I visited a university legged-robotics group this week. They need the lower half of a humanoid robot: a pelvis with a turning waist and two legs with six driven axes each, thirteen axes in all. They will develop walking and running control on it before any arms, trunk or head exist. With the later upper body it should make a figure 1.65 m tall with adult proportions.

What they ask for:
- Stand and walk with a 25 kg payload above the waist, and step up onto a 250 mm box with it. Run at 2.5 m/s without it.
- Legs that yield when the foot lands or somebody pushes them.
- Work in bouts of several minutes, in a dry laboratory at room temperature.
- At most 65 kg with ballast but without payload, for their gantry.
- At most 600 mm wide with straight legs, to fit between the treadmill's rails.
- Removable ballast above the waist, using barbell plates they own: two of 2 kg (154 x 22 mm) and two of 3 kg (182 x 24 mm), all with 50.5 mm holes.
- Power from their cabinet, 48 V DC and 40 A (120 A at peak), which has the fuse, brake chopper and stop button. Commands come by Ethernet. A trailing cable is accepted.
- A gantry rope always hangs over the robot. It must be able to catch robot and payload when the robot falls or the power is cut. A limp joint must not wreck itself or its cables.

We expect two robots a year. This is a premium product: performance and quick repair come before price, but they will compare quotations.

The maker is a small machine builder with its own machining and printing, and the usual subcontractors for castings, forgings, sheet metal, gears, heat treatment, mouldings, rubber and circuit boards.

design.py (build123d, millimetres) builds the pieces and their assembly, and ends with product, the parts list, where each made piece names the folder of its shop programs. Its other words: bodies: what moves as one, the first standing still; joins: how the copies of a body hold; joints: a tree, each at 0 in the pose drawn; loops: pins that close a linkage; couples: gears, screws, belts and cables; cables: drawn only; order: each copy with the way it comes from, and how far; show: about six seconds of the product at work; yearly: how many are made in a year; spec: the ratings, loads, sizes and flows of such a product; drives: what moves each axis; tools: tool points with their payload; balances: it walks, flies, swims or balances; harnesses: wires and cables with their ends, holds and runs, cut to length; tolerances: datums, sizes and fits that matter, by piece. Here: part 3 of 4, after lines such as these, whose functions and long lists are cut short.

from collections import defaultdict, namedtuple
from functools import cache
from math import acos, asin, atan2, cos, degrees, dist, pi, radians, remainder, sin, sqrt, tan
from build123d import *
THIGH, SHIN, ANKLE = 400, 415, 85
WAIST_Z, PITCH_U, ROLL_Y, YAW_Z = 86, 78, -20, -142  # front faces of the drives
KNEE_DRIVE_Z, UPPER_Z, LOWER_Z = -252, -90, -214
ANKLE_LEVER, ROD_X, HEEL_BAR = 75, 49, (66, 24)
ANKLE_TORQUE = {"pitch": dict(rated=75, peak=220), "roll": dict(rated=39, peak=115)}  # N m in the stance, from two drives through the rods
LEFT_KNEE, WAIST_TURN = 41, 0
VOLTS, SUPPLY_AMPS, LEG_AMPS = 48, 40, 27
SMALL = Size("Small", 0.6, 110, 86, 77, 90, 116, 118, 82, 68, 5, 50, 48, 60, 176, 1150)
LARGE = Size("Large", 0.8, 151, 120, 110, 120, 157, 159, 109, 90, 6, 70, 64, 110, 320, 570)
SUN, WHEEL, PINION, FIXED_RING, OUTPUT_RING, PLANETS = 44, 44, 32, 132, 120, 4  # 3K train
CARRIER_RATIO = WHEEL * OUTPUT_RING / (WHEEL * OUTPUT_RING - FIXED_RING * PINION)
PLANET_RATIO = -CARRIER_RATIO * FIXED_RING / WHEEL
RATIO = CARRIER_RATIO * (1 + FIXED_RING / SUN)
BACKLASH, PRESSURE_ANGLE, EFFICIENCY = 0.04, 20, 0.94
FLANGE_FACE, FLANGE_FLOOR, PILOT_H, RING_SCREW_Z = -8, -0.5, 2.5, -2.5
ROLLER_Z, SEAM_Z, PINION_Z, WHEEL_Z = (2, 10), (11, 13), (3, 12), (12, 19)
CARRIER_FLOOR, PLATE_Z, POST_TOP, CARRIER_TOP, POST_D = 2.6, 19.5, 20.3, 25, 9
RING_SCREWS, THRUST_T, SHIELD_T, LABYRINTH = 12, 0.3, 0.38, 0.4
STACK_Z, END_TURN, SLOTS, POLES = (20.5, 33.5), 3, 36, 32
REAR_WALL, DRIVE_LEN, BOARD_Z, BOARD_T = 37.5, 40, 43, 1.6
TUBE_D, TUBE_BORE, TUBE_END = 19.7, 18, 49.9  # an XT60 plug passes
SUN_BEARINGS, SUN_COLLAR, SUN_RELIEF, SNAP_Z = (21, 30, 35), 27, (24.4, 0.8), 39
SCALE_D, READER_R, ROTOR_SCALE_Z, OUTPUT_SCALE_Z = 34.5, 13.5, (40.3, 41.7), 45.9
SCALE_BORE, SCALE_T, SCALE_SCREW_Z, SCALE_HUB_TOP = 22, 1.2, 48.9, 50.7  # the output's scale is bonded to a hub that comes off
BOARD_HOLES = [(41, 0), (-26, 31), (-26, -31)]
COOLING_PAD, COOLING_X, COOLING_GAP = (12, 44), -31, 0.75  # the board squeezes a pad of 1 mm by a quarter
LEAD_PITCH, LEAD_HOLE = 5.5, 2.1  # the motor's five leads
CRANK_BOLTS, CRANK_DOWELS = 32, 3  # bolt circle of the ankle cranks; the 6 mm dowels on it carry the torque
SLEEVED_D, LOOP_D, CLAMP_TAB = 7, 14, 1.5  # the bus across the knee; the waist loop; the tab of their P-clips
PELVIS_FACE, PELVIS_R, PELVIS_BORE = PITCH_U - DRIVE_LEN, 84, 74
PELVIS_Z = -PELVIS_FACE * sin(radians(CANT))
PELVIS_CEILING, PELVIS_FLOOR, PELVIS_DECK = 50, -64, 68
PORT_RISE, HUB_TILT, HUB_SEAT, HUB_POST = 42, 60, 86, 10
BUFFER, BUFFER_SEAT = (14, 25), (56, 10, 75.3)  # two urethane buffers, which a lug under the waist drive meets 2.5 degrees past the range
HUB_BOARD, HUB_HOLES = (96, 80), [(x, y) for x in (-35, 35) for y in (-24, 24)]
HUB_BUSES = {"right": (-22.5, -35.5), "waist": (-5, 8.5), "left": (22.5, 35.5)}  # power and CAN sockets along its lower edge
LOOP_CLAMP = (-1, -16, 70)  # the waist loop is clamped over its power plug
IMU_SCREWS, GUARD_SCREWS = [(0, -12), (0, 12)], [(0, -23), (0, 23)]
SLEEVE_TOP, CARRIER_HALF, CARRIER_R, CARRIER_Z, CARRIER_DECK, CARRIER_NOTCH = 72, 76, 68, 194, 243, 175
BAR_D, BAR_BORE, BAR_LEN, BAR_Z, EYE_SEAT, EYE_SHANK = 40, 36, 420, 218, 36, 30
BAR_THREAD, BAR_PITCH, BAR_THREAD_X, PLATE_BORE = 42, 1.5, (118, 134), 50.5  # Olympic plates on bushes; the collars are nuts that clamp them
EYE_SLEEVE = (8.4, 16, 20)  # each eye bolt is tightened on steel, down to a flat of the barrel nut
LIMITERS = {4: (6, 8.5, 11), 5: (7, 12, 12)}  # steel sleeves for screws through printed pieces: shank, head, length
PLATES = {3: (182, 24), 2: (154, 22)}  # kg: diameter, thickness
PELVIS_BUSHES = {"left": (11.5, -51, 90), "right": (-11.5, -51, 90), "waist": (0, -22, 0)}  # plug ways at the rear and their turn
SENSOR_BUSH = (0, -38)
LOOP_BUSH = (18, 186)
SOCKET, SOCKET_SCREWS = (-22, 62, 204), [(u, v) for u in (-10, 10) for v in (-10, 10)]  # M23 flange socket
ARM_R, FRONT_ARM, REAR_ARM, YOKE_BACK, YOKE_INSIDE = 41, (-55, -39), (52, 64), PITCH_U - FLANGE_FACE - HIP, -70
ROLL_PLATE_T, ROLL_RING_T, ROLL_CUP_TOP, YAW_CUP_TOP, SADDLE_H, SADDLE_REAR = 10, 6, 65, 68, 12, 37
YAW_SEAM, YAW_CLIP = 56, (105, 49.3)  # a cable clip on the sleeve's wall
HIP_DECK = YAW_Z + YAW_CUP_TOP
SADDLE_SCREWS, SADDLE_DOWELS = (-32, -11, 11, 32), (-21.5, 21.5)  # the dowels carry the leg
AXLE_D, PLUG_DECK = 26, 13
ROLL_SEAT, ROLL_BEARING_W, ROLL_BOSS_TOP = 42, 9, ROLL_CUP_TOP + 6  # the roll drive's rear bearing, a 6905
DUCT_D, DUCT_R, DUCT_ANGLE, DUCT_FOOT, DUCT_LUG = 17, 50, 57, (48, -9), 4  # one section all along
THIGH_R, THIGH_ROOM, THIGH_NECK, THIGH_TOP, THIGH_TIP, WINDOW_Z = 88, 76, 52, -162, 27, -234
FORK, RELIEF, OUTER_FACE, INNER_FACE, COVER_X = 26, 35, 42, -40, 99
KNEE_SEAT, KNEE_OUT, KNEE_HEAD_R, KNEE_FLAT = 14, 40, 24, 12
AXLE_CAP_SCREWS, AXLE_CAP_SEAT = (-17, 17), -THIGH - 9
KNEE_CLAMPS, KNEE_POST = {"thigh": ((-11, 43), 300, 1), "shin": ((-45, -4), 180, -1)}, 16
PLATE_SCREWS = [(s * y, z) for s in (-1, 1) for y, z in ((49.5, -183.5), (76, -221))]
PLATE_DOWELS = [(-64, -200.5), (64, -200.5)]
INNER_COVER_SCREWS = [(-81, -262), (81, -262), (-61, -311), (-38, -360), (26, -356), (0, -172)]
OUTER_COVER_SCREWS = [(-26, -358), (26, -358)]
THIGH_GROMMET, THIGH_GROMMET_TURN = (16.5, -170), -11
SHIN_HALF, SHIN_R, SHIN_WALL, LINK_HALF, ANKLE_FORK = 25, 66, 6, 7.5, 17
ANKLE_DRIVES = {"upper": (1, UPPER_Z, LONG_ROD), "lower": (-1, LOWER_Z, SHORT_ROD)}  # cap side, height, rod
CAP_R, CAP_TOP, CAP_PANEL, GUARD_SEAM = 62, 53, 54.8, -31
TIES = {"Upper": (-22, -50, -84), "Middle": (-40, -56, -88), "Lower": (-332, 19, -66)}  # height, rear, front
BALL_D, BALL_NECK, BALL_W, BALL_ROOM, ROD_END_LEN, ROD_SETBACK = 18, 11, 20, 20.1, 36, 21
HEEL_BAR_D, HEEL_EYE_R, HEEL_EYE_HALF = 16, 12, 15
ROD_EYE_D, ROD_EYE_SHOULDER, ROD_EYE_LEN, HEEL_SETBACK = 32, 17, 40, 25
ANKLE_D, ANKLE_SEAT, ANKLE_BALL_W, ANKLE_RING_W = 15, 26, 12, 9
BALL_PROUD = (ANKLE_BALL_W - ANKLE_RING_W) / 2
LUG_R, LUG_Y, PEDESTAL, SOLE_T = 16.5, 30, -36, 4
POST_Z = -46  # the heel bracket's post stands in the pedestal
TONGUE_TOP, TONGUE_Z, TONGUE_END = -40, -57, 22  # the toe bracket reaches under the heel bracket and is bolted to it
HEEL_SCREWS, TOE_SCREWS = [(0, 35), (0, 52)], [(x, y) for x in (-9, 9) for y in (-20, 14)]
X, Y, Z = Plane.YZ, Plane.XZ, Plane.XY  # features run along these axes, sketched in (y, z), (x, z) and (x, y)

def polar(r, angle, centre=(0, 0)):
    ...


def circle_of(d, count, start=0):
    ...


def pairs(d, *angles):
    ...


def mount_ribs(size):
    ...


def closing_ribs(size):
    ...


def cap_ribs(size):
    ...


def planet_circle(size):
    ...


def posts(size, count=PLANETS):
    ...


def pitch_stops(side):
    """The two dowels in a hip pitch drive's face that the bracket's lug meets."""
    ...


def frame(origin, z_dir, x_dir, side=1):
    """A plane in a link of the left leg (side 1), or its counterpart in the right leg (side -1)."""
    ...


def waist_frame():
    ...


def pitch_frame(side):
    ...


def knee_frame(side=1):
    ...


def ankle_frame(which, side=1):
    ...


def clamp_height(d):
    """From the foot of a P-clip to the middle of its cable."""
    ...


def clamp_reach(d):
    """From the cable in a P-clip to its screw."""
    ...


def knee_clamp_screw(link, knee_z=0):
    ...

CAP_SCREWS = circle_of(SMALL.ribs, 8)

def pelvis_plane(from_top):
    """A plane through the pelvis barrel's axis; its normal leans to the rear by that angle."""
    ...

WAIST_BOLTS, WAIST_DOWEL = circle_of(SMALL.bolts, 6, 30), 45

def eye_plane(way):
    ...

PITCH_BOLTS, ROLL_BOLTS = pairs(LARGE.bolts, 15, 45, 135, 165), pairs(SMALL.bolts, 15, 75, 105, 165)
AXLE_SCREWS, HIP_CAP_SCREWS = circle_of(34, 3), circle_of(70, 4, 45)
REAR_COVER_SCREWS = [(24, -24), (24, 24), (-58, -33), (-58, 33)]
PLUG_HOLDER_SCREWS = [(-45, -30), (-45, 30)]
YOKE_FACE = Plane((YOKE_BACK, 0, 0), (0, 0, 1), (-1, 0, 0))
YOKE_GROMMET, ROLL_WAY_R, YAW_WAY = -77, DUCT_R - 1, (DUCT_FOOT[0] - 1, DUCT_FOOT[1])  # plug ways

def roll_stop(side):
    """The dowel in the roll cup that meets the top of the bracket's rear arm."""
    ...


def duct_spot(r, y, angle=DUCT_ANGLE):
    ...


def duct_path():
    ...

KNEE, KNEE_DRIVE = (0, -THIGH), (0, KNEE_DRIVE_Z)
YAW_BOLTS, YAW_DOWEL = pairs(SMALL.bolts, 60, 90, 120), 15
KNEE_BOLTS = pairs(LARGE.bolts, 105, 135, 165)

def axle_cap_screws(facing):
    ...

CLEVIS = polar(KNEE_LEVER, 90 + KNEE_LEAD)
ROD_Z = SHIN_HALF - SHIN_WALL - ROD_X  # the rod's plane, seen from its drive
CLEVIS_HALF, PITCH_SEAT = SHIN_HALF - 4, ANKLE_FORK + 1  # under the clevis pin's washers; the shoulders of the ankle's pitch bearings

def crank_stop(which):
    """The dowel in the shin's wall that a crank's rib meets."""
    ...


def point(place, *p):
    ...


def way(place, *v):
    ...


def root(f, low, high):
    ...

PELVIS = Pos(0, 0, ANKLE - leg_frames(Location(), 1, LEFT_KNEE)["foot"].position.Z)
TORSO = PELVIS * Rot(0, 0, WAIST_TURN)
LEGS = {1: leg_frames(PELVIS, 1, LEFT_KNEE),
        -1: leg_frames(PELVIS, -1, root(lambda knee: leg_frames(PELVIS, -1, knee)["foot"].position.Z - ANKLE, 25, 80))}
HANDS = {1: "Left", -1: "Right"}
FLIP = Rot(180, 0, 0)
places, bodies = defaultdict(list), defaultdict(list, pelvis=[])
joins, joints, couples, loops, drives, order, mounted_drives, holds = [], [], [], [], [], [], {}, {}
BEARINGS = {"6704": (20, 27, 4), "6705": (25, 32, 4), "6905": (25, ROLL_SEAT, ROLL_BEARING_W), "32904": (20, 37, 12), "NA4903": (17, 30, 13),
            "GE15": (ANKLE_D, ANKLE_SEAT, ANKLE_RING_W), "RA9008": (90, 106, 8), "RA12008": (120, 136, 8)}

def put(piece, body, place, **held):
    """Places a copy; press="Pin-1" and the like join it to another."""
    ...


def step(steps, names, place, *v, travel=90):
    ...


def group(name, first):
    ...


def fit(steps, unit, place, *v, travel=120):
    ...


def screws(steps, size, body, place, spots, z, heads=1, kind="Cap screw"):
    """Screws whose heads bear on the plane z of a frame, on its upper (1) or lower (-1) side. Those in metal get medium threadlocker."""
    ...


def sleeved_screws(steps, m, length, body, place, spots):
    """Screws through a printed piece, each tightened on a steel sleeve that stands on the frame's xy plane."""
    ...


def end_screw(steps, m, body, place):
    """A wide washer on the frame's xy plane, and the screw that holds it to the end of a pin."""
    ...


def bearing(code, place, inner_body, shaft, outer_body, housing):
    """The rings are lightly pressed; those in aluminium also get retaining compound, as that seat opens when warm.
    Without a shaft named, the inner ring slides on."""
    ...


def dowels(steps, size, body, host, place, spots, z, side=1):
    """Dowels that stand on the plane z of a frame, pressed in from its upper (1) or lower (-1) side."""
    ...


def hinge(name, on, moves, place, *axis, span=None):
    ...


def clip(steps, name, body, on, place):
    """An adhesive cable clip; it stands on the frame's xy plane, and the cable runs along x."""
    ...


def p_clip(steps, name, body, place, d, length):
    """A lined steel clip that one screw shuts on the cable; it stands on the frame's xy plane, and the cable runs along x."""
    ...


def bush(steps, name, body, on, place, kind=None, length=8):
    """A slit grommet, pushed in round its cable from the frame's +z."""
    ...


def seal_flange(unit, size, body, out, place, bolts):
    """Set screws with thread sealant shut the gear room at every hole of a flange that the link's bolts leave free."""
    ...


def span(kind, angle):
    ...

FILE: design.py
def drive(name, size, at, out, case, output, joint, sense, housing="front housing", flange="output flange"):
    """One drive: its housing at "at" on the body "case", its flange at "out" on the body "output", turning sense times the joint."""
    S, down = size.name, (0, 0, -1)
    x = way(at.inverse() * out, 1, 0, 0)
    turn = degrees(atan2(x[1], x[0]))
    cage = at * Rot(0, 0, CARRIER_RATIO * turn)
    spun = cage * Rot(0, 0, remainder((RATIO - CARRIER_RATIO) * turn, 360 / SUN))  # the sun goes in with its hub's holes over the carrier's posts
    idler, rotor = f"{name} carrier", f"{name} rotor"
    front, rear = put(f"{S} {housing}", case, at), put(f"{S} motor housing", case, at)
    fixed, stator = put(f"{S} fixed ring gear", case, at), put(f"{S} stator", case, at, glue=rear)
    ring, face = put(f"{S} output ring gear", output, out), put(f"{S} {flange}", output, out)
    tube = put("Cable tube", output, out, press=face)
    carrier, plate = put(f"{S} planet carrier", idler, cage), put(f"{S} carrier plate", idler, cage)
    sun = put(f"{S} sun gear", rotor, spun)
    hub = put(f"{S} rotor hub", rotor, spun, press=sun)
    magnets = put(f"{S} rotor", rotor, spun, glue=hub)
    hinge(idler, case, idler, at, 0, 0, 1)
    hinge(rotor, case, rotor, at, 0, 0, 1)
    pins, needles, pinions, wheels, washers, planets = [], [], [], [], [], []
    for k in range(PLANETS):
        axle, planet = cage * Rot(0, 0, 360 * k / PLANETS) * Pos(planet_circle(size) / 2, 0, 0), f"{name} planet {k + 1}"
        pins.append(put("Dowel 8x24", idler, axle, press=carrier))
        needles.append(put("Needle cage", planet, axle * Pos(0, 0, PINION_Z[0])))  # it rolls between pin and planet
        pinions.append(put(f"{S} planet pinion", planet, axle * Rot(0, 0, PLANET_RATIO * turn + 180 / PINION)))
        wheels.append(put(f"{S} planet wheel", planet, axle * Rot(0, 0, PLANET_RATIO * turn + 180 / WHEEL), press=pinions[-1]))
        for z, cheek in ((CARRIER_FLOOR, carrier), (PLATE_Z - THRUST_T, plate)):  # bonded, so that they don't turn on the aluminium
            washers.append(put("Thrust washer", idler, axle * Pos(0, 0, z), glue=cheek))
        planets.append(group(planet, pinions[-1]))
        step(planets[-1]["steps"], wheels[-1], at)
        hinge(planet, idler, planet, axle, 0, 0, 1)
        couples.append({"follows": planet, "drive": joint, "ratio": sense * PLANET_RATIO, "between": [pinions[-1], ring], "planet": True})
    mesh = [wheels[0], fixed] if case == "torso" else [pinions[0], ring]  # at the waist the flange stands and the housing turns
    couples.append({"follows": idler, "drive": joint, "ratio": sense * CARRIER_RATIO, "between": mesh, "planet": True})
    couples.append({"follows": rotor, "drive": idler, "ratio": RATIO / CARRIER_RATIO, "between": [sun, wheels[0]], "planet": True})

    unit = group(f"{name} drive", front)
    steps = unit["steps"]
    step(steps, bearing(f"RA{size.bearing}08", at * Pos(0, 0, ROLLER_Z[0]), output, ring, case, front), at)
    step(steps, ring, at)
    step(steps, face, at, *down)
    screws(steps, f"M{size.bolt - 1}x12", output, out, circle_of(size.ring_screws, RING_SCREWS), RING_SCREW_Z, -1)
    if flange == "crank flange":
        dowels(steps, "6x16", output, face, out, circle_of(CRANK_BOLTS, CRANK_DOWELS), FLANGE_FACE - 9, -1)
    else:
        dowels(steps, "4x10", output, face, out, [(size.bolts / 2, 0)], FLANGE_FACE - 5, -1)
    step(steps, tube, at)
    pinned = group(f"{name} pinned carrier", carrier)  # pressed together at the bench, the carrier's floor on the anvil
    step(pinned["steps"], bearing("6704", at * Pos(0, 0, 0.5), output, tube, idler, carrier), at, *down)
    step(pinned["steps"], pins, at)
    fit(steps, pinned, at)  # a sleeve through the carrier's bore presses the inner ring onto the tube
    for names in (washers[::2], needles):
        step(steps, names, at)
    for planet in planets:
        fit(steps, planet, at)
    for names in (washers[1::2], fixed, put(f"{S} grease shield", case, at * Pos(0, 0, PLATE_Z), glue=fixed)):
        step(steps, names, at)
    first, second, third = (at * Pos(0, 0, z) for z in SUN_BEARINGS)
    spindle, lid = group(f"{name} spindle", sun), group(f"{name} carrier lid", plate)  # pressed together at the bench, the sun's face on the anvil
    step(lid["steps"], bearing("6705", first, rotor, sun, idler, plate), at)
    fit(spindle["steps"], lid, at)
    for names in (hub, magnets):
        step(spindle["steps"], names, at)
    fit(steps, spindle, at)
    screws(steps, "M3x8", idler, cage, posts(size), 21.8)
    motor = group(f"{name} motor", rear)
    step(motor["steps"], bearing("6705", third, rotor, None, case, rear), at)
    for names in (bearing("6705", second, rotor, None, case, rear), stator):
        step(motor["steps"], names, at, *down)
    fit(steps, motor, at)
    closing, sunk = ("M3x20", 0) if case == "torso" else ("M3x16", 3.3)
    screws(steps, closing, case, at, closing_ribs(size), sunk, -1)
    board = put(f"{S} driver board", case, at * Pos(0, 0, BOARD_Z))
    for names in (put("Snap ring", rotor, spun * Pos(0, 0, SNAP_Z), snap=sun),
                  put("Rotor encoder magnet", rotor, at, glue=sun),  # on the shaft's end, with a weak retaining compound that lets it be pulled
                  put("Thermal pad", case, at * Pos(COOLING_X, 0, BOARD_Z - COOLING_GAP), glue=rear), board):
        step(steps, names, at)
    screws(steps, "M3x6", case, at, BOARD_HOLES, BOARD_Z + BOARD_T)
    boss = put("Encoder hub", output, at * Rot(0, 0, 180))
    scale = group(f"{name} output scale", boss)
    step(scale["steps"], put("Output encoder magnet", output, at * Pos(0, 0, OUTPUT_SCALE_Z), glue=boss), at, *down)
    fit(steps, scale, at)
    last, = screws(steps, "M2x4", output, at * X.location, [(0, SCALE_SCREW_Z)], -TUBE_D / 2 - 4, -1, kind="Set screw")
    drives.append({"joint": joint, "by": [stator, magnets], "rated": size.rated, "peak": size.peak, "speed": size.speed, "brake": False})
    mounted_drives[name] = dict(size=size, at=at, board=board, stator=stator, front=front, housing=rear, last=last)
    return unit


def build_pelvis():
    order.append({"put": [put("Pelvis", "pelvis", PELVIS)]})
    step(order, put("Inertial unit", "pelvis", PELVIS * Pos(0, 0, PELVIS_FLOOR)), PELVIS, 1, 0, 0)
    screws(order, "M3x8", "pelvis", PELVIS, IMU_SCREWS, PELVIS_FLOOR - 4, -1)
    for side, hand in HANDS.items():
        clip(order, f"{hand.lower()} pelvis", "pelvis", "Pelvis-1", PELVIS * frame((17, 8, PELVIS_CEILING), (0, 0, -1), (0, -1, 0), side).location)
        order[-1]["from"] = way(PELVIS, side, 0, -0.3)
    hinge("waist", "pelvis", "torso", PELVIS * Pos(0, 0, WAIST_Z), 0, 0, 1, span=span("waist", WAIST_TURN))
    out = PELVIS * Pos(0, 0, WAIST_Z) * Rot(0, 0, WAIST_DOWEL)
    x, y, z = BUFFER_SEAT
    step(order, [put("Stop buffer", "pelvis", PELVIS * Pos(side * x, y, z) * Y.location) for side in HANDS], PELVIS, 0, -1, 0)
    unit = drive("waist", SMALL, TORSO * waist_frame().location, out, "torso", "pelvis", "waist", -1, "front housing with lug")
    fit(order, seal_flange(unit, SMALL, "pelvis", out, PELVIS, WAIST_BOLTS), PELVIS)
    drives[-1]["speed"] = LARGE.speed  # the controller's limit; the drive could run twice as fast
    screws(order, "M5x35", "pelvis", PELVIS, WAIST_BOLTS, PELVIS_CEILING, -1)


def build_hip(side):
    hand, leg = HANDS[side], LEGS[side]
    n = hand.lower()
    yoke, hip, thigh = f"{n} hip bracket", f"{n} hip", f"{n} thigh"
    bracket, H = leg["yoke"] * Rot(0, 90 - 90 * side, 0), leg["hip"]
    for kind, on, moves, place, axis in (("hip pitch", "pelvis", yoke, leg["yoke"] * Pos(side * YOKE_BACK, 0, 0), (-1, 0, 0)),
                                         ("hip roll", yoke, hip, H, (0, -side, 0)), ("hip yaw", hip, thigh, H * Pos(0, 0, YAW_Z), (0, 0, side))):
        hinge(f"{n} {kind}", on, moves, place, *axis, span=span(kind, leg["angles"][kind]))

    at, face = PELVIS * pitch_frame(side).location, bracket * YOKE_FACE.location
    unit = drive(f"{n} hip pitch", LARGE, at, face * Pos(0, 0, -FLANGE_FACE), "pelvis", yoke, f"{n} hip pitch", side)
    dowels(unit["steps"], "6x16", "pelvis", mounted_drives[f"{n} hip pitch"]["front"], at, pitch_stops(side), -5.5, -1)
    seal_flange(unit, LARGE, yoke, face * Pos(0, 0, -FLANGE_FACE), face, PITCH_BOLTS)
    fit(order, unit, at, 0, 0, -1)
    screws(order, "M4x50", "pelvis", at, mount_ribs(LARGE), 0, -1)
    step(order, put("Pitch ring", "pelvis", at), at, 0, 0, -1)
    screws(order, "M3x8", "pelvis", at, cap_ribs(LARGE), -2.5, -1)
    fork = step(order, put(f"{hand} hip bracket", yoke, bracket), at, 0, 0, -1)
    screws(order, "M6x16", yoke, face, PITCH_BOLTS, -9, -1)
    bush(order, f"{n} bracket", yoke, fork, bracket * frame((YOKE_GROMMET, REAR_ARM[1] - 8, 0), (0, 1, 0), (0, 0, 1)).location)
    step(order, put("Plug holder", yoke, bracket), bracket, 0, 1, 0)  # the tie round its plugs is left out
    screws(order, "M3x20", yoke, bracket * Y.location, PLUG_HOLDER_SCREWS, -REAR_ARM[1] - PLUG_DECK, -1)

    at = H * frame((0, 0, YAW_Z), (0, 0, 1), (1, 1, 0), side).location
    out = leg["thigh"] * frame((0, 0, YAW_Z), (0, 0, 1), (*polar(1, YAW_DOWEL), 0), side).location
    unit = drive(f"{n} hip yaw", SMALL, at, out, hip, thigh, f"{n} hip yaw", side, "tapped front housing")
    steps = unit["steps"]  # the whole hip is built on the yaw drive, at the bench
    dowels(steps, "4x16", hip, mounted_drives[f"{n} hip yaw"]["front"], at, cap_ribs(SMALL)[::2], -5, -1)
    seal_flange(unit, SMALL, thigh, out, leg["thigh"], YAW_BOLTS)
    sleeve = step(steps, put("Yaw sleeve", hip, at), at)
    clip(steps, f"{n} yaw", hip, sleeve, at * Rot(0, 0, side * YAW_CLIP[0]) * frame((SMALL.stator / 2 - 0.2, 0, YAW_CLIP[1]), (-1, 0, 0), (0, 1, 0)).location)
    steps[-1] = {"put": steps[-1]["put"], "path": [way(at, *polar(-2, side * YAW_CLIP[0]), 0), way(at, 0, 0, 40)]}
    saddle = step(steps, put("Yaw cup", hip, H * Pos(0, 0, YAW_Z)), at)
    row = lambda xs: [(x, HIP_DECK + SADDLE_H / 2) for x in xs]
    screws(steps, "M4x65", hip, H, pairs(SMALL.ribs, 22.5, 157.5), HIP_DECK)

    at, out = H * frame((0, ROLL_Y, 0), (0, 1, 0), (0, 0, -1)).location, bracket * frame((0, ROLL_Y, 0), (0, 1, 0), (1, 0, 0)).location
    arms = [bracket * frame((0, y, 0), (0, facing, 0), (1, 0, 0)).location for y, facing in ((FRONT_ARM[0], -1), (REAR_ARM[1], 1))]
    axles, cup = [put("Roll axle", yoke, arm) for arm in arms], put("Roll cup", hip, at)
    lid = group(f"{n} roll cup unit", cup)
    clip(lid["steps"], f"{n} roll", hip, cup, at * frame((-6, side * 30, ROLL_CUP_TOP - 4), (0, 0, -1), (0.5, side, 0)).location)
    step(lid["steps"], bearing("6905", at * Pos(0, 0, ROLL_BOSS_TOP - ROLL_BEARING_W), yoke, None, hip, cup), at)
    fit(steps, lid, H)
    dowels(steps, "6x16", hip, saddle, H * Y.location, row(SADDLE_DOWELS), -SADDLE_REAR - 8, -1)
    screws(steps, "M5x16", hip, H * Y.location, row(SADDLE_SCREWS), -ROLL_Y - ROLL_CUP_TOP, -1)
    roll = seal_flange(drive(f"{n} hip roll", SMALL, at, out, hip, yoke, f"{n} hip roll", side), SMALL, yoke, out, out, ROLL_BOLTS)
    step(roll["steps"], put("Roll plate", hip, at), at, 0, 0, -1)
    steps += [roll, {"put": ["@" + roll["group"]], "path": [way(H, 0, -16, 0), way(H, 0, -20, 20), way(H, 0, -90, 0)]}]
    step(steps, [put("Roll ring", hip, at * Pos(0, 0, -ROLL_PLATE_T) * Rot(0, 0, a)) for a in (0, 180)], at, 0, 0, -1)
    screws(steps, "M4x60", hip, at, mount_ribs(SMALL), -ROLL_PLATE_T - 2, -1)
    dowels(steps, "6x16", hip, saddle, H * Y.location, row(SADDLE_DOWELS), -ROLL_Y - 8)
    screws(steps, "M5x20", hip, H * Y.location, row(SADDLE_SCREWS), ROLL_PLATE_T - ROLL_Y)
    screws(steps, "M4x65", hip, H, pairs(SMALL.ribs, 67.5, 112.5), HIP_DECK)
    # The yaw bus lies loose in both plug ways until the cups are shut; then its slack is drawn out and the grommets go in.
    bush(steps, f"{n} roll outlet", hip, cup, at * Rot(0, 0, -side * DUCT_ANGLE) * Pos(ROLL_WAY_R, 0, ROLL_CUP_TOP - 4) * Rot(0, 0, 90), length=4)
    bush(steps, f"{n} yaw inlet", hip, saddle, H * Pos(side * YAW_WAY[0], YAW_WAY[1], HIP_DECK - 5) * Rot(0, 0, 90), length=5)
    steps[-1] = {"put": steps[-1]["put"], "path": [way(H, 0, 0, 10), way(H, side * 40, 0, 0)]}
    dowels(steps, "8x16", hip, cup, at, [roll_stop(side)], ROLL_CUP_TOP - 0.5)
    step(steps, put("Roll spacer", yoke, out * Pos(0, 0, FLANGE_FACE)), at, 0, 0, -1)
    fit(order, unit, bracket, 1, 0, 0, travel=160)
    for arm, axle in zip(arms, axles):
        step(order, axle, arm)
        screws(order, "M3x8", yoke, arm, AXLE_SCREWS, 3)
    screws(order, "M5x25", yoke, arms[0], ROLL_BOLTS, -9)
    step(order, put(f"{hand} cable duct", hip, H), H, side, 0, 0)
    x, y, z = duct_spot(DUCT_R, ROLL_Y + ROLL_CUP_TOP + DUCT_LUG, DUCT_ANGLE - 16)
    screws(order, "M3x8", hip, H * Y.location, [(side * x, z)], -y, -1)
    step(order, put("Hip cap", yoke, arms[0]), arms[0])
    screws(order, "M3x8", yoke, arms[0], HIP_CAP_SCREWS, 2.5)
    step(order, put("Hip rear cover", yoke, bracket), arms[1])
    screws(order, "M3x8", yoke, arms[1], REAR_COVER_SCREWS, 2.5)


def close_ankle_drive(steps, n, which):
    at = mounted_drives[f"{n} {which} ankle"]["at"]
    step(steps, put("Ankle cap", f"{n} shin", at), at)
    screws(steps, "M3x16", f"{n} shin", at, CAP_SCREWS, 49.6, kind="Stainless screw")

def build_shin(side):
    """The shin with its drives, foot and rods, as a unit."""
    hand, leg = HANDS[side], LEGS[side]
    n = hand.lower()
    shin, cross, foot, S, C, F = f"{n} shin", f"{n} ankle cross", f"{n} foot", leg["shin"], leg["cross"], leg["foot"]
    hinge(f"{n} ankle pitch", shin, cross, C, -1, 0, 0, span=span("ankle pitch", leg["angles"]["ankle pitch"]))
    hinge(f"{n} ankle roll", cross, foot, C, 0, -side, 0, span=span("ankle roll", leg["angles"]["ankle roll"]))
    blade = put(f"{hand} shin frame", shin, S)
    unit = group(f"{n} shin unit", blade)
    steps = unit["steps"]
    step(steps, put("Knee spacer", f"{n} thigh", S * X.location * Pos(0, 0, -KNEE_SEAT)), S, 1, 0, 0)
    for facing in (1, -1):
        end = S * frame((facing * KNEE_SEAT, 0, 0), (facing, 0, 0), (0, 1, 0)).location
        step(steps, bearing("32904", end, f"{n} thigh", None, shin, blade), end)

    heel, toe, tray = put("Heel bracket", foot, F), put("Toe bracket", foot, F), put("Foot", foot, F)
    spider = put("Ankle cross", cross, C * Y.location)
    shoe, under = group(f"{n} foot unit", heel), F * Rot(0, 180, 0)
    step(shoe["steps"], put("Heel bar", foot, F * Pos(0, *HEEL_BAR) * X.location, press=heel), F, 1, 0, 0)
    step(shoe["steps"], put("Set screw M4x5", foot, F * Pos(0, *HEEL_BAR) * Rot(-90, 0, 0) * Pos(0, 0, HEEL_BAR_D / 2 + 5)), F, 0, 1, 0)
    rear, front = (C * frame((0, facing * LUG_Y, 0), (0, facing, 0), (1, 0, 0)).location for facing in (1, -1))
    step(shoe["steps"], bearing("GE15", rear, cross, None, foot, heel), front, travel=40)
    step(shoe["steps"], spider, front)
    lug = group(f"{n} toe unit", toe)
    step(lug["steps"], bearing("GE15", front, cross, None, foot, toe), rear)
    fit(shoe["steps"], lug, front)
    end_screw(shoe["steps"], 6, cross, front * Pos(0, 0, ANKLE_RING_W + BALL_PROUD))
    step(shoe["steps"], tray, under)
    sleeved_screws(shoe["steps"], 5, 40, foot, under * Pos(0, 0, -TONGUE_Z), TOE_SCREWS)
    sleeved_screws(shoe["steps"], 5, 20, foot, under * Pos(0, 0, -POST_Z), HEEL_SCREWS)
    step(shoe["steps"], put("Sole", foot, F, glue=tray), under)
    fit(steps, shoe, F, 0, 0, -1)
    step(steps, put("Ankle pin", cross, C * X.location), C, 1, 0, 0)
    for facing in (1, -1):
        end = C * frame((facing * PITCH_SEAT, 0, 0), (facing, 0, 0), (0, 1, 0)).location
        step(steps, put("Spacer ring 15x18x6", cross, end * Pos(0, 0, -BALL_PROUD - 6)), end)
        step(steps, bearing("GE15", end, cross, None, shin, blade), end)
        end_screw(steps, 6, cross, end * Pos(0, 0, ANKLE_RING_W + BALL_PROUD))

    last = []
    for which, (cap, _, length) in ANKLE_DRIVES.items():
        name, at = f"{n} {which} ankle", S * ankle_frame(which, side).location
        crank, rod = f"{name} crank", f"{name} rod"
        low = F * frame((-cap * ROD_X, *HEEL_BAR), (-cap, 0, 0), (0, 1, 0), side).location
        forward = S * frame(tuple(ankle_frame(which).origin), (cap, 0, 0), (0, -1, 0), side).location
        swung = lambda drop: forward * Rot(0, 0, cap * side * drop)
        out = swung(root(lambda drop: ((swung(drop) * Pos(ANKLE_LEVER, 0, ROD_Z)).position - low.position).length - length, -30, 95))
        high = out * Pos(ANKLE_LEVER, 0, ROD_Z)
        hinge(crank, shin, crank, at, 0, 0, 1)
        dowels(steps, "8x12", shin, blade, S * frame((cap * (SHIN_WALL - SHIN_HALF), *crank_stop(which)), (-cap, 0, 0), (0, 1, 0), side).location, [(0, 0)], 0)
        fit(steps, drive(name, SMALL, at, out, shin, crank, crank, 1, flange="crank flange"), at)
        axis, other = ("pitch", "roll")[::cap]  # both motors work both axes; each is listed under one, with the torque of the pair
        drives[-1] |= {"joint": f"{n} ankle {axis}", "with": f"{n} ankle {other}", **ANKLE_TORQUE[axis]}
        screws(steps, "M4x45", shin, at, mount_ribs(SMALL), DRIVE_LEN)
        along = (low.position - high.position).normalized()
        across = Vector(way(at, 0, 0, 1))
        line = Plane(high.position, across - along * across.dot(along), along).location
        strut = group(f"{name} rod unit", put("Long rod" if which == "upper" else "Short rod", rod, line))
        end = line * Pos(0, 0, length) * FLIP
        eye = put("Rod eye", rod, end)
        for place, setback, names in ((line, ROD_SETBACK, [put("Rod end", rod, line), put("Rod end ball", crank, high)]), (end, HEEL_SETBACK, eye)):
            step(strut["steps"], put("Jam nut M8", rod, place * Pos(0, 0, setback - 4) * Rot(0, 0, 30)), place, 0, 0, -1)
            step(strut["steps"], names, place, 0, 0, -1)
        step(strut["steps"], [put("Heel bearing ring", rod, end, press=eye), put("Heel bearing ball", foot, low)], end, 1, 0, 0)
        joints.append({"name": rod, "type": "ball", "on": crank, "moves": rod, "at": point(high, 0, 0, 0), "axis": list(along)})
        loops.append({"type": "ball", "between": [rod, foot], "at": point(low, 0, 0, 0)})
        arm = step(strut["steps"], put("Ankle crank", crank, out), line, 0, 0, -1)
        step(strut["steps"], put("Pull dowel 8x30", crank, high * Pos(0, 0, 14.5) * FLIP, press=arm), at, 0, 0, -1)
        fit(last, strut, at, 0, 0, -1)
        screws(last, "M5x20", crank, out, circle_of(CRANK_BOLTS, 6, 30), -21, -1)
    step(last, put("Heel pin", foot, F * Pos(0, *HEEL_BAR) * X.location), F, side, 0, 0, travel=140)
    for facing in (1, -1):
        end_screw(last, 5, foot, F * frame((facing * (ROD_X + BALL_W / 2), *HEEL_BAR), (facing, 0, 0), (0, 1, 0)).location)
    close_ankle_drive(steps, n, "lower")
    steps += last
    return unit


def build_thigh(side):
    hand, leg = HANDS[side], LEGS[side]
    n = hand.lower()
    thigh, shin, crank, link, T, S = f"{n} thigh", f"{n} shin", f"{n} knee crank", f"{n} knee link", leg["thigh"], leg["shin"]
    knee, outward, inward = leg["angles"]["knee"], (side, 0, 0), (-side, 0, 0)
    across = lambda place, x, spot, facing=1: place * frame((x, *spot), (facing, 0, 0), (0, 1, 0), side).location
    hinge(f"{n} knee", thigh, shin, S, 1, 0, 0, span=span("knee", knee))
    main = step(order, put(f"{hand} thigh frame", thigh, T), T, 0, 0, -1)
    screws(order, "M5x18", thigh, T, YAW_BOLTS, THIGH_TOP, -1)
    bush(order, f"{n} thigh", thigh, main, T * frame((OUTER_FACE - 8, *THIGH_GROMMET), (1, 0, 0), (0, *polar(1, THIGH_GROMMET_TURN)), side).location)
    step(order, [put("Dowel 4x10", thigh, across(T, -FORK - 5, p), press=main) for p in PLATE_DOWELS], T, *inward)

    at, swing = T * knee_frame(side).location, T * Pos(0, *KNEE_DRIVE) * Rot(knee, 0, 0)
    out = swing * frame((OUTER_FACE, 0, 0), (1, 0, 0), (0, *CLEVIS), side).location
    hinge(crank, thigh, crank, swing, 1, 0, 0)
    hinge(link, crank, link, swing * Pos(0, *CLEVIS), 1, 0, 0)
    loops.append({"between": [link, shin], "at": point(S, 0, *CLEVIS), "axis": way(S, 1, 0, 0)})
    fit(order, drive(f"{n} knee", LARGE, at, out, thigh, crank, crank, side), at)
    clip(order, f"{n} knee drive", thigh, mounted_drives[f"{n} knee"]["housing"], at * Pos(0, side * 57, DRIVE_LEN))
    drives[-1]["joint"] = f"{n} knee"
    screws(order, "M4x45", thigh, at, mount_ribs(LARGE), DRIVE_LEN)
    hang = swing * Pos(0, *CLEVIS) * Rot(-knee, 0, 0) * frame((0, 0, 0), (1, 0, 0), (0, 0, -1)).location
    bar, arm = put("Knee link", link, hang), put("Knee crank", crank, out)
    linkage = group(f"{n} knee linkage", bar)
    step(linkage["steps"], [put("Plain bush", link, hang * Pos(x, 0, -LINK_HALF), press=bar) for x in (0, THIGH + KNEE_DRIVE_Z)], hang)
    step(linkage["steps"], arm, out, -1, 0, 0)
    step(linkage["steps"], put("Dowel 12x40", crank, across(swing, -18, CLEVIS), press=arm), T, *inward)
    fit(order, linkage, T, *inward)
    screws(order, "M6x14", crank, out, KNEE_BOLTS, -15.5, -1)

    plate = put(f"{hand} thigh plate", thigh, T)
    cheek = group(f"{n} thigh plate unit", plate)
    step(cheek["steps"], bearing("NA4903", across(T, -FORK, KNEE_DRIVE, -1), crank, arm, thigh, plate), T, *outward)
    fit(order, cheek, T, *inward)
    screws(order, "M4x22", thigh, T * X.location, PLATE_SCREWS, side * INNER_FACE, -side)
    for place in (T, T * Pos(-FORK - KNEE_OUT, 0, 0)):  # their screws are tightened last, on the axle
        step(order, put("Knee axle cap", thigh, place), T, 0, 0, -1)
        screws(order, "M5x20", thigh, place, axle_cap_screws(1), AXLE_CAP_SEAT, -1)
    fit(order, build_shin(side), T, 0, 0, -1)
    step(order, put("Knee axle", thigh, across(T, 0, KNEE) * Rot(0, 0, 90)), T, *outward, travel=100)
    step(order, put("Locknut KM4", thigh, across(T, -KNEE_OUT, KNEE, -1)), T, *inward)  # with threadlocker
    step(order, put("Clevis pin", shin, across(S, 0, CLEVIS)), T, *outward)
    for facing in (1, -1):
        end_screw(order, 5, shin, across(S, facing * CLEVIS_HALF, CLEVIS, facing))

    step(order, put("Spacer post M4x16", shin, across(S, SHIN_HALF, knee_clamp_screw("shin"))), T, *outward)
    for name, body, place, x in (("thigh", thigh, T * Pos(0, *KNEE), OUTER_FACE), ("shin", shin, S, SHIN_HALF + KNEE_POST)):
        spot, heading, turn = KNEE_CLAMPS[name]
        foot = frame((x, *spot), (1, 0, 0), (0, *polar(side * turn, heading)), side)
        p_clip(order, f"{n} {name} clamp", body, place * foot.location, SLEEVED_D, 8)
    close_ankle_drive(order, n, "upper")
    step(order, put(f"{hand} inner thigh cover", thigh, T), T, *inward)
    screws(order, "M3x8", thigh, T * X.location, INNER_COVER_SCREWS, side * (INNER_FACE - 3), -side)
    step(order, put(f"{hand} outer thigh cover", thigh, T), T, *outward)
    screws(order, "M3x8", thigh, at, cap_ribs(LARGE), DRIVE_LEN + 3)
    screws(order, "M3x8", thigh, T * X.location, OUTER_COVER_SCREWS, side * (OUTER_FACE + 3), side)
    kneecap, guard = (step(order, put(kind, shin, S), S, 0, -1, 0) for kind in ("Knee pad", "Shin guard"))
    for name, (z, _, _) in TIES.items():
        tie = put(f"{name} cable tie", shin, S * Pos(0, 0, z), tie=kneecap if z > GUARD_SEAM else guard)
        joins.append([tie, f"{hand} shin frame-1", "tie"])
        order.append({"put": [tie], "in_place": "tied"})


def build_top():
    step(order, put("Pelvis guard", "pelvis", PELVIS), PELVIS, 0, 0, -1, travel=60)
    screws(order, "M3x8", "pelvis", PELVIS, GUARD_SCREWS, PELVIS_Z - PELVIS_R + 1, -1)
    hub = PELVIS * pelvis_plane(HUB_TILT).location * Pos(0, 0, HUB_SEAT)
    for name, (x, z, turn) in (PELVIS_BUSHES | {"sensor": (*SENSOR_BUSH, 0)}).items():
        inside = frame((x, round(sqrt(PELVIS_BORE ** 2 - (z - PELVIS_Z) ** 2)) + 1, z), (0, 1, 0), (1, 0, 0))
        bush(order, f"{name} inlet", "pelvis", "Pelvis-1", PELVIS * inside.location * Rot(0, 0, turn), "Sensor cable bush" if name == "sensor" else None)
    step(order, put("Hub tray", "pelvis", hub), hub)
    order.append({"put": [put("Hub board", "pelvis", hub * Pos(0, 0, HUB_POST))], "path": [way(hub, 0, 0, 8), way(hub, 0, 110, 0)]})
    screws(order, "M3x20", "pelvis", hub, HUB_HOLES, HUB_POST + BOARD_T)
    waist = TORSO * waist_frame().location
    step(order, put("Waist sleeve", "torso", waist), waist)
    carrier = step(order, put("Ballast carrier", "torso", TORSO), waist)
    sleeved_screws(order, 4, 80, "torso", waist * Pos(0, 0, SLEEVE_TOP), mount_ribs(SMALL))
    middle = TORSO * frame((0, 0, BAR_Z), (1, 0, 0), (0, 1, 1)).location
    bar = step(order, put("Ballast bar", "torso", middle), middle, travel=320)
    step(order, put("Barrel nut", "torso", middle), middle, travel=240)
    for side in (1, -1):
        eye, end = TORSO * eye_plane(side).location * Pos(0, 0, EYE_SEAT), TORSO * frame((BAR_LEN / 2, 0, BAR_Z), (1, 0, 0), (0, 1, 0), side).location
        step(order, put("Eye bolt sleeve", "torso", eye * Pos(0, 0, -EYE_SLEEVE[2])), eye)
        step(order, put("Eye bolt", "torso", eye), eye)
        step(order, put("Bar plug", "torso", end, glue=bar), end)
        end = TORSO * frame((CARRIER_HALF, 0, BAR_Z), (1, 0, 0), (0, 1, 0), side).location
        step(order, put("Plate bush", "torso", end), end, travel=150)
        for kg, (_, t) in PLATES.items():
            step(order, put(f"Weight plate {kg} kg", "torso", end), end, travel=150)
            end = end * Pos(0, 0, t)
        step(order, put("Collar", "torso", end), end, travel=150)
        step(order, put("Brass-tipped set screw", "torso", end * Pos(BAR_THREAD / 2 + 8, 0, 5) * X.location), end, 1, 0, 0)
    socket = TORSO * frame(SOCKET, (0, 1, 0), (1, 0, 0)).location
    step(order, put("Tether socket", "torso", socket), socket)
    screws(order, "M3x8", "torso", socket, SOCKET_SCREWS, 2.5, kind="Button screw")
    bush(order, "loop", "torso", carrier, TORSO * frame((LOOP_BUSH[0], 58, LOOP_BUSH[1]), (0, 1, 0), (1, 0, 0)).location, "Feed cable bush")
    arch = hub * Pos(*LOOP_CLAMP) * frame((0, clamp_height(LOOP_D), 0), (0, -1, 0), (0, 0, 1)).location
    p_clip(order, "loop clamp", "pelvis", arch, LOOP_D, 16)
    step(order, put("Locknut M4", "pelvis", arch * Pos(0, clamp_reach(LOOP_D), -8) * FLIP), arch, 0, 0, -1)


build_pelvis()
for side in HANDS:
    build_hip(side)
for side in HANDS:
    build_thigh(side)
build_top()


# ---- Wiring
# Supply: 48 V, 40 A (120 A at peak) from an outside source with fuse, precharge, brake chopper and contactor, through the tether.
# Hub board: 48 V fused 30 A to each leg and to the waist; 5 V 0.1 A for the inertial unit; 3.3 V 0.3 A for its logic.
# A leg's bus bears 27 A without end, which is any one drive at its rated torque and full speed, and 70 A for the second of a push.
# Driver boards: 48 V to the bridge, 12 V 0.1 A for the gates, 5 V 0.15 A for both encoders, which sit on the board, 3.3 V 0.1 A for the controller.
# Each motor's three phases and thermistor are soldered to its driver. No joint has a brake.
# The tether socket's soldered pins wear shrink sleeves, as the carrier round them is metal.
# Each leg's bus (two wires for 48 V, a screened twisted pair for CAN) runs from driver to driver: pitch, roll, yaw, knee, upper and lower ankle.
# The switch "End of bus" is closed on the last driver of each bus (waist, lower ankles), whose second sockets stay empty.
# Stop: the operator's latching button opens the contactor at the source; its second contact reaches the hub through the tether.
HUB = PELVIS * pelvis_plane(HUB_TILT).location * Pos(0, 0, HUB_SEAT + HUB_POST)
# Free lengths: the power and CAN tails at the start, those at the end, then from hold to hold
LENGTHS = {"feed": [90, 100, 49, 42], "waist feed": [60, 60, 50, 75, 250], "pitch bus": [80, 92, 35, 36, 215], "roll bus": [46, 48, 49, 75, 49],
           "yaw bus": [18, 36, 22, 35, 160], "knee bus": [50, 75, 43, 70, 210, 95], "shin bus": [105, 115, 85, 105, 94], "ankle bus": [68, 72, 68, 77]}
harnesses = []


def led(place, side, *spots):
    """Points of a cable's way in a link of the left leg, or in its counterpart."""
    return [point(place, side * x, y, z) for x, y, z in spots]


def over(name, hand, *spots):
    """Points of a cable's way behind a drive, on the side of its first (hand 1) or second pair of sockets."""
    return [point(mounted_drives[name]["at"], x, hand * y, z) for x, y, z in spots]


def breakout(name, at, toward):
    """A place away from any clip where the CAN pair leaves the power wires."""
    holds[name] = {"at": at, "along": list((Vector(toward) - Vector(at)).normalized())}
    return name


def sockets(name, hand, *ways, after=None):
    """The power and the CAN plug at one side of a driver, each with the points that lead away from it."""
    return [({"board": mounted_drives[name]["board"], "ref": f"J{2 - hand + k}", "keyed": "both sides are wired alike", **({"after": after} if after else {})},
             over(name, hand, *spots)) for k, spots in enumerate(ways)]


def bus(name, after, start, end, *via, port=None, sleeved=None):
    """One length of the bus, made up with its four plugs at the bench. via: holds and points, from the hold where the first two tails meet
    to where the last two part; port: its number on the hub board; sleeved: the hold up to which it is sleeved."""
    free = iter(LENGTHS.get(name) or LENGTHS[name.partition(" ")[2]])
    plugs = dict(zip(("power in", "CAN in", "power out", "CAN out"), start + end))
    tails = [[key, next(free), *points, via[0 if key.endswith("in") else -1]] for key, (_, points) in plugs.items()]
    trunk = [item for v in via[:-1] for item in ([v, next(free)] if isinstance(v, str) else [v])] + [via[-1]]
    bare = trunk.index(sleeved) if sleeved else 0
    plus, high, low = (f"VM_{name.split()[0].upper()}>+48V", f"CAN{port}_H>CAN_H", f"CAN{port}_L>CAN_L") if port else ("+48V", "CAN_H", "CAN_L")
    harnesses.append({
        "name": name, "after": after, "ends": {key: plug for key, (plug, _) in plugs.items()}, "holds": {v: holds[v] for v in via if isinstance(v, str)},
        "runs": tails + [{"via": trunk[:bare + 1], "cover": "braid"}] * bool(sleeved) + [trunk[bare:]] * (len(trunk) > bare + 1),
        "wires": [[net, f"power in.{pin}", f"power out.{pin}", f"AWG12 {colour} PTFE flex", LEG_AMPS] for pin, net, colour in ((1, "GND", "black"), (2, plus, "red"))],
        "cables": [{"kind": "1x2x0.08 screened twisted pair with drain wire, 120 ohm, robot cable", "d": 2.4, "from": "CAN in", "to": "CAN out",
                    "cores": [[net, pin, pin, colour, 0.05] for pin, net, colour in (("1", high, "yellow"), ("2", low, "green"), ("3", "GND", "grey"))]}]})


def hub_bus(name, after, end, *via):
    port, (x, z, _) = list(HUB_BUSES).index(name) + 1, PELVIS_BUSHES[name]
    start = [({"board": "Hub board-1", "ref": f"J{2 * port - 1 + k}", "after": "Hub board-1", "keyed": "labels; all three ports are wired alike"},
              [point(HUB, u, 68 - 12 * k, 2), point(PELVIS, (u + 4 * x) / 5, 96, z - 2)]) for k, u in enumerate(HUB_BUSES[name])]
    bus(f"{name} feed", after, start, end, f"{name} inlet", *via, port=port)


IN_CUP = [(20, 44, 51), (5, 42, 56)], [(40, 32, 50), (27, 42, 57), (6, 42, 57)]  # from a driver's plugs to the clip in its cup
TO_WALL = [(19, 46, 50), (4, 50, 50)], [(40, 31, 49), (29, 41, 56), (10, 49, 55)]
TO_DUCT = [(27, 39.5, 52)], [(39, 33, 47), (30, 41, 54)]
TO_NOTCH = [(31, 52, 48)], [(40, 36, 47), (35, 50, 47)]
FROM_KNEE = [(30, 52, 48), (46, 62, 49), (60, 76, 58)], [(39, 36, 47), (34, 50, 47), (46, 62, 48), (64, 75, 56)]


def wire_leg(side):
    n, leg, count = HANDS[side].lower(), LEGS[side], (3 - side) // 2
    pitch, roll, yaw, knee, upper, lower = (f"{n} {kind}" for kind in ("hip pitch", "hip roll", "hip yaw", "knee", "upper ankle", "lower ankle"))

    def inline(facing, *spot):
        return [({"on": f"Plug holder-{count}", "by": plug, "at": point(leg["yoke"], -side * 45, REAR_ARM[1] + PLUG_DECK + 3.9, z), "out": way(leg["yoke"], facing * side, 0, 0),
                  "row": way(leg["yoke"], 0, 0, 1), "after": f"Roll axle-{2 * count}", **({"mates": f"{n} pitch bus.{kind} out"} if facing > 0 else {})},
                 led(leg["yoke"], side, (*spot, z / 2))) for kind, plug, z in (("power", "XT60", -7), ("CAN", "JST SM 3", 9))]

    opened = holds[f"{n} pelvis"]["by"]  # a hip's drivers are plugged while their drive is held off its seat, or before their cup goes on
    hub_bus(n, opened, sockets(pitch, side, [(35, 45, 49)], [(45, 39, 48)]))
    bus(f"{n} pitch bus", opened, sockets(pitch, -side, [(33, 47, 51), (46, 45, 62), (36, 46, 74)], [(45, 34, 49), (54, 38, 62), (40, 42, 76)]), inline(-1, -72, 77),
        f"{n} pelvis", *led(PELVIS, side, (14, -16, 36), (9, -14, 12), (14, -3, -3)), *over(pitch, 1, (0, 0, 48), (0, 0, 0)),
        *led(leg["yoke"], side, (-80, 5, 0), (YOKE_GROMMET, 22, 0)), f"{n} bracket")
    bus(f"{n} roll bus", f"@{n} roll cup unit", inline(1, -10, 78), sockets(roll, side, *IN_CUP),
        breakout(f"{n} axle", *led(leg["yoke"], side, (0, 60, 0), (0, 50, 0))), *over(roll, side, (-5, 10, 56)), f"{n} roll")
    bus(f"{n} yaw bus", holds[f"{n} yaw"]["by"], sockets(roll, -side, *TO_DUCT), sockets(yaw, -side, *TO_DUCT),
        f"{n} roll outlet", *led(leg["hip"], side, *[tuple(duct_path() @ (k / 10)) for k in range(1, 10)]), f"{n} yaw inlet")
    bus(f"{n} knee bus", holds[f"{n} yaw"]["by"], sockets(yaw, side, *TO_WALL),
        sockets(knee, side, [(20, 51, 47)], [(38, 41, 47), (22, 56, 45)], after=holds[f"{knee} drive"]["by"]),
        f"{n} yaw", *over(yaw, side, (-34, 34, 55), (-32, 12, 59), (-12, 2, 59), (0, 0, 44), (0, 0, -10)), *led(leg["thigh"], side, (8, 7, -168), (22, *THIGH_GROMMET)),
        f"{n} thigh", *led(leg["thigh"], side, (72, *THIGH_GROMMET)), *over(knee, side, (-34, 63, 46)), f"{knee} drive")
    # Between its two P-clips the shin bus bends in one plane across the knee's axis, in a braid, and is not twisted.
    bus(f"{n} shin bus", holds[f"{n} shin clamp"]["by"], sockets(knee, -side, [(32, 62, 48), (40, 82, 38), (47, 81, 14)], [(41, 62, 47), (42, 82, 37), (48, 81, 14)]),
        sockets(upper, -side, *FROM_KNEE), f"{n} thigh clamp", *led(leg["thigh"], side, (47, 1, 12 - THIGH), (47, -9, -13 - THIGH)), f"{n} shin clamp",
        sleeved=f"{n} shin clamp")
    window = (-48, (UPPER_Z + LOWER_Z) / 2)
    ends = [[(plug, spots + led(leg["shin"], side, (x, *window))) for plug, spots in sockets(name, side, *TO_NOTCH)] for name, x in ((upper, 20), (lower, -20))]
    bus(f"{n} ankle bus", f"@{lower} drive", *ends, breakout(f"{n} window", *led(leg["shin"], side, (0, *window), (10, *window))))


for name, unit in mounted_drives.items():
    at, x = unit["at"], -unit["size"].leads
    leads = [("PHASE_U", "AWG14 red PTFE", 21), ("NTC", "AWG26 white PTFE", 0.01), ("PHASE_V", "AWG14 yellow PTFE", 21), ("GND", "AWG26 white PTFE", 0.01),
             ("PHASE_W", "AWG14 black PTFE", 21)]
    harnesses.append({"name": f"{name} motor leads", "after": unit["board"], "runs": [["motor", 7.1, "driver"]],
                      "ends": {"motor": {"on": unit["stator"], "by": "lead", "at": point(at, x, 0, STACK_Z[1] + END_TURN), "out": way(at, 0, 0, 1),
                                         "row": way(at, 0, 1, 0), "pitch": LEAD_PITCH},
                               "driver": {"board": unit["board"], "ref": "J5", "out": way(at, 0, 0, -1)}},
                      "wires": [[net, f"motor.{pin}", f"driver.{pin}", wire, amps] for pin, (net, wire, amps) in enumerate(leads, 1)]})
for side in HANDS:
    wire_leg(side)
hub_bus("waist", "@waist drive", sockets("waist", 1, *IN_CUP), *led(PELVIS, 1, (0, 45, -12), (0, 12, 16), (0, 0, 50)), *over("waist", 1, (0, 0, 48), (-7, 11, 65)),
        breakout("waist top", *over("waist", 1, (-6, 30, 62), (-2, 38, 59))))
harnesses.append({
    "name": "Inertial unit cable", "after": "Inertial unit-1", "holds": {"inlet": holds["sensor inlet"]},
    "ends": {"hub": {"board": "Hub board-1", "ref": "J9", "after": "Hub board-1"},
             "unit": {"on": "Inertial unit-1", "by": "JST GH 4", "at": point(PELVIS, 0, 17, PELVIS_FLOOR + 5), "out": way(PELVIS, 0, 1, 0), "row": way(PELVIS, 1, 0, 0)}},
    "runs": [["hub", 120, *led(PELVIS, 1, (62, 102, 0), (52, 101, -18), (22, 101, -32), (4, 94, -38)), "inlet", 65, "unit"]],
    "wires": [[net, f"hub.{pin}", f"unit.{pin}", f"AWG26 {colour} silicone", 0.1]
              for pin, (net, colour) in enumerate((("+5V", "red"), ("IMU_RX", "white"), ("IMU_TX", "blue"), ("GND", "black")), 1)]})
TETHER = TORSO * frame(SOCKET, (0, 1, 0), (1, 0, 0)).location
POWER = [("GND", "black")] * 2 + [("+48V", "red")] * 2  # two contacts of 28 A share each pole
DATA = ["TX+", "TX-", "RX+", "RX-", "STOP", "GND"]
harnesses.append({
    "name": "Waist loop", "after": "Ballast carrier-1",
    "holds": {"outlet": holds["loop"], "clamp": holds["loop clamp"]},
    "ends": {"socket": {"on": "Tether socket-1", "by": "solder", "at": point(TETHER, 0, 0, -8), "out": way(TETHER, 0, 0, -1),
                        "pins": {str(k): point(TETHER, *p, -8) for k, p in enumerate([*pairs(9.5, 148, 32), *pairs(14, 70, 90, 110)], 1)}},
             "power": {"board": "Hub board-1", "ref": "J7"}, "data": {"board": "Hub board-1", "ref": "J8"}},
    "runs": [["socket", 85, *led(TORSO, 1, (-17, 36, 200), (0, 30, 193), (15, 38, 187)), "outlet"],
             {"via": ["outlet", 270, *led(TORSO, 1, (17, 120, 183), (12, 168, 155), (6, 168, 106)), "clamp"], "cover": "grey spiral"},
             ["clamp", 29, "power"], ["clamp", 61, "data"]],
    "wires": [[net, f"socket.{pin}", f"power.{(pin + 1) // 2}", f"AWG12 {colour} silicone", SUPPLY_AMPS / 2] for pin, (net, colour) in enumerate(POWER, 1)],
    "cables": [{"kind": "3x2x0.14 screened twisted pairs, robot cable", "d": 4.6, "from": "socket", "to": "data",
                "cores": [[net, str(pin + len(POWER)), str(pin), colour, 0.02] for pin, (net, colour) in enumerate(zip(DATA, ("white", "orange", "grey", "green", "red", "black")), 1)]}]})
TRAIL = [(-28, 250, 1050), (-34, 282, 940), (-80, 290, 640), (-123, 300, 375), (-191, 310, 253), (-263, 330, 132), (-394, 367, 25), (-540, 374, 9)]
harnesses.append({
    "name": "Tether",
    "ends": {"plug": {"on": "Tether socket-1", "by": "M23 10", "at": point(TETHER, 0, 0, 14), "out": way(TETHER, 0, 0, 1), "row": way(TETHER, 1, 0, 0)},
             "source": {"by": "open", "at": [-640, 376, 9], "out": [1, 0, 0]}},
    "runs": [["plug", 1580, *map(list, TRAIL), "source"]],
    "cables": [{"kind": "hybrid silicone robot cable 4x4 + 3x2x0.25 screened", "d": 16, "from": "plug", "to": "source",
                "cores": [[net, str(pin), str(pin), f"{colour} 4 mm2 silicone", SUPPLY_AMPS / 2] for pin, (net, colour) in enumerate(POWER, 1)]
                + [[net, str(pin), str(pin), "white 0.25 mm2", 0.02] for pin, net in enumerate(DATA, len(POWER) + 1)]}]})

SLING = [(0, -38, 256), (10, -26, 268), (30, -14, 262), (40, -8, 290), (44, -4, 322), (28, -6, 316), (30, -4, 280), (34, 8, 252), (10, 26, 268), (0, 38, 256)]
ropes = [{"d": 2.5, "finish": "stainless steel", "through": [["torso", point(TORSO, *p)] for p in SLING]}]
for turn in range(3):
    coil = [(*polar(36 - 4 * turn, a), CARRIER_DECK + 9 + 6 * turn + 4 * cos(radians(a + 100 * turn))) for a in range(-90, 271, 45)]
    ropes.append({"d": 3, "finish": "stainless steel", "through": [["torso", point(TORSO, x, 0.5 * y, z)] for x, y, z in coil]})

# ---- The list of pieces
ALUMINIUM, GEAR_STEEL, ALLOY_STEEL = "aluminium 7075-T6", "case-hardening steel 16MnCr5", "alloy steel 42CrMo4"
sized = lambda *kinds: [f"{size.name} {kind}" for kind in kinds for size in (SMALL, LARGE)]
handed = lambda *kinds: [f"{hand} {kind}" for kind in kinds for hand in HANDS.values()]
MADE = [
    (ALUMINIUM, "aluminium", [*sized("front housing", "motor housing", "output flange", "planet carrier", "carrier plate", "rotor hub"),
                              *handed("hip bracket", "thigh frame", "thigh plate", "shin frame"), "Small tapped front housing", "Small front housing with lug",
                              "Small crank flange", "Cable tube", "Encoder hub", "Knee axle cap",
                              "Pelvis", "Waist sleeve", "Yaw sleeve", "Roll spacer", "Roll axle", "Roll plate", "Roll cup", "Yaw cup", "Knee crank",
                              "Knee link", "Ankle crank", "Long rod", "Short rod", "Heel bracket", "Barrel nut"]),
    (ALUMINIUM, "#1a1a1c anodised", ["Roll ring", "Ballast bar", "Collar"]),
    (GEAR_STEEL, "steel", sized("sun gear", "planet wheel", "planet pinion", "fixed ring gear", "output ring gear")),
    (ALLOY_STEEL, "steel", ["Knee axle", "Clevis pin", "Ankle cross", "Ankle pin", "Heel bar", "Heel pin", "Rod eye", "Knee spacer", "Toe bracket"]),
    ("stainless steel 304", "stainless steel", sized("grease shield")),
    ("aluminium AlSi10Mg", "#1e1e21 paint", ["Ballast carrier"]),
    ("PA12", "#1e1e21 plastic", [*handed("cable duct", "inner thigh cover", "outer thigh cover"), "Pelvis guard", "Pitch ring",
                                 "Bar plug", "Plate bush", "Hub tray", "Plug holder", "Hip cap", "Hip rear cover", "Knee pad", "Shin guard", "Ankle cap", "Foot"]),
    ("rubber", "black rubber", ["Sole"]),
    ("FR4", "green plastic", [*sized("driver board"), "Hub board"]),
]
pieces = {name: {"folder": name.lower().replace(" ", "_"), "material": material, "finish": finish} for material, finish, names in MADE for name in names}


def thread(d, pitch, start, end, male=True):
    return {"male": male, "d": d, "pitch": pitch, "from": list(start), "to": list(end)}


BEARING_KINDS = {"6704": ("sealed ball bearing 6704", 6), "6705": ("sealed ball bearing 6705", 7), "6905": ("sealed ball bearing 6905", 42),
                 "32904": ("tapered roller bearing 32904", 56),
                 "NA4903": ("needle roller bearing NA4903", 37), "GE15": ("maintenance-free spherical plain bearing GE15-UK", 27),
                 "RA9008": ("sealed crossed roller bearing RA9008UU", 120), "RA12008": ("sealed crossed roller bearing RA12008UU", 170)}  # and grams
for name in places:
    kind, _, code = name.rpartition(" ")
    if kind in ("Cap screw", "Button screw", "Set screw"):
        pieces[name] = {"bought": {"Cap screw": "ISO4762 ", "Button screw": "ISO7380 ", "Set screw": "ISO4026 "}[kind] + code, "finish": "blackened steel"}
    elif kind == "Stainless screw":
        pieces[name] = {"bought": f"ISO4762 {code}", "finish": "stainless steel"}
    elif kind == "Dowel":
        pieces[name] = {"bought": f"hardened dowel pin ISO 8734 {code}", "material": "bearing steel 100Cr6", "finish": "steel"}
    elif name.startswith("Bearing"):
        code = name.split()[1]
        sizes = " x ".join(map(str, BEARINGS[code]))
        pieces[name] = {"bought": f"{BEARING_KINDS[code][0]}, {sizes}", "material": "bearing steel 100Cr6", "finish": "steel",
                        "grams": round(BEARING_KINDS[code][1] * (0.4 if "inner" in name else 0.6), 1)}
for size, stator_grams, rotor_grams in ((SMALL, 380, 95), (LARGE, 690, 155)):
    gain = RATIO * EFFICIENCY
    motor = f"frameless torque motor {size.stator} x 13, 48 V, {size.rated / gain:.1f} N m rated, {size.peak / gain:.1f} N m peak, with thermistor"
    pieces[f"{size.name} stator"] = {"bought": motor, "material": "copper", "finish": "copper", "grams": stator_grams}
    pieces[f"{size.name} rotor"] = {"bought": motor, "material": "steel", "finish": "nickel", "grams": rotor_grams}
for kg, (d, t) in PLATES.items():
    pieces[f"Weight plate {kg} kg"] = {"bought": f"chromed barbell plate {kg} kg, {d} x {t}, Olympic bore {PLATE_BORE}", "material": "cast iron", "finish": "chrome", "inside": "black paint", "grams": 1000 * kg}
for name in TIES:
    pieces[f"{name} cable tie"] = {"bought": "cable tie 4 x 300", "material": "PA6", "finish": "black plastic", "flexible": True, "grams": 1.5}
for m, (shank, _, length) in LIMITERS.items():
    pieces[f"Compression limiter M{m}"] = {"bought": f"headed compression limiter sleeve {m + 0.3:g} x {shank} x {length}", "material": "steel", "finish": "steel"}
for length in (4, 5, 8):
    pieces[f"Oval grommet {length}"] = {"bought": f"slit oval rubber grommet 21 x 9.5 x {length}, for a 6 mm cable", "material": "rubber", "finish": "black rubber"}
for d, grams in ((SLEEVED_D, 3), (LOOP_D, 5)):
    pieces[f"P-clip {d}"] = {"bought": f"rubber-lined steel P-clip DIN 3016, {d} x 9", "material": "steel", "finish": "blackened steel", "grams": grams}
HEEL_BEARING = {"bought": "high-misalignment spherical plain bearing, PTFE lined, 12 x 26 x 8, ball 20 wide", "material": "bearing steel 100Cr6", "finish": "steel"}
ROD_END = {"bought": "high-misalignment spherical rod end M8, 8 mm bore, ball 20 wide", "material": "steel", "finish": "steel"}
SCALE = {"material": "steel", "finish": "blackened steel"}
pieces |= {
    "Rod end": {**ROD_END, "grams": 22, "threads": [thread(8, 1.25, (0, 0, 14), (0, 0, ROD_END_LEN))]},
    "Rod end ball": {**ROD_END, "grams": 19},
    "Jam nut M8": {"bought": "ISO4035 M8"},
    "Heel bearing ring": {**HEEL_BEARING, "grams": 10},
    "Heel bearing ball": {**HEEL_BEARING, "grams": 27},
    "Locknut M4": {"bought": "self-locking nut ISO 10511 M4", "material": "steel", "finish": "blackened steel", "threads": [thread(4, 0.7, (0, 0, 0), (0, 0, 5), False)]},
    "Stop buffer": {"bought": "urethane stop buffer 14 x 25, 95 Shore A, with stud M5 x 10", "material": "TPU", "finish": "#2f9a72 rubber", "grams": 7,
                    "threads": [thread(5, 0.8, (0, 0, 0), (0, 0, -10))]},
    "Snap ring": {"bought": "snap ring (retaining clip) for shafts DIN 9927, WR25", "material": "spring steel", "finish": "blackened steel", "flexible": True},
    "Brass-tipped set screw": {"bought": "set screw M5 x 8 with a brass tip", "material": "steel", "finish": "blackened steel",
                               "threads": [thread(5, 0.8, (0, 0, 0), (0, 0, -8))]},
    "Pull dowel 8x30": {"bought": "hardened dowel pin with internal thread ISO 8735 8x30", "material": "bearing steel 100Cr6", "finish": "steel"},
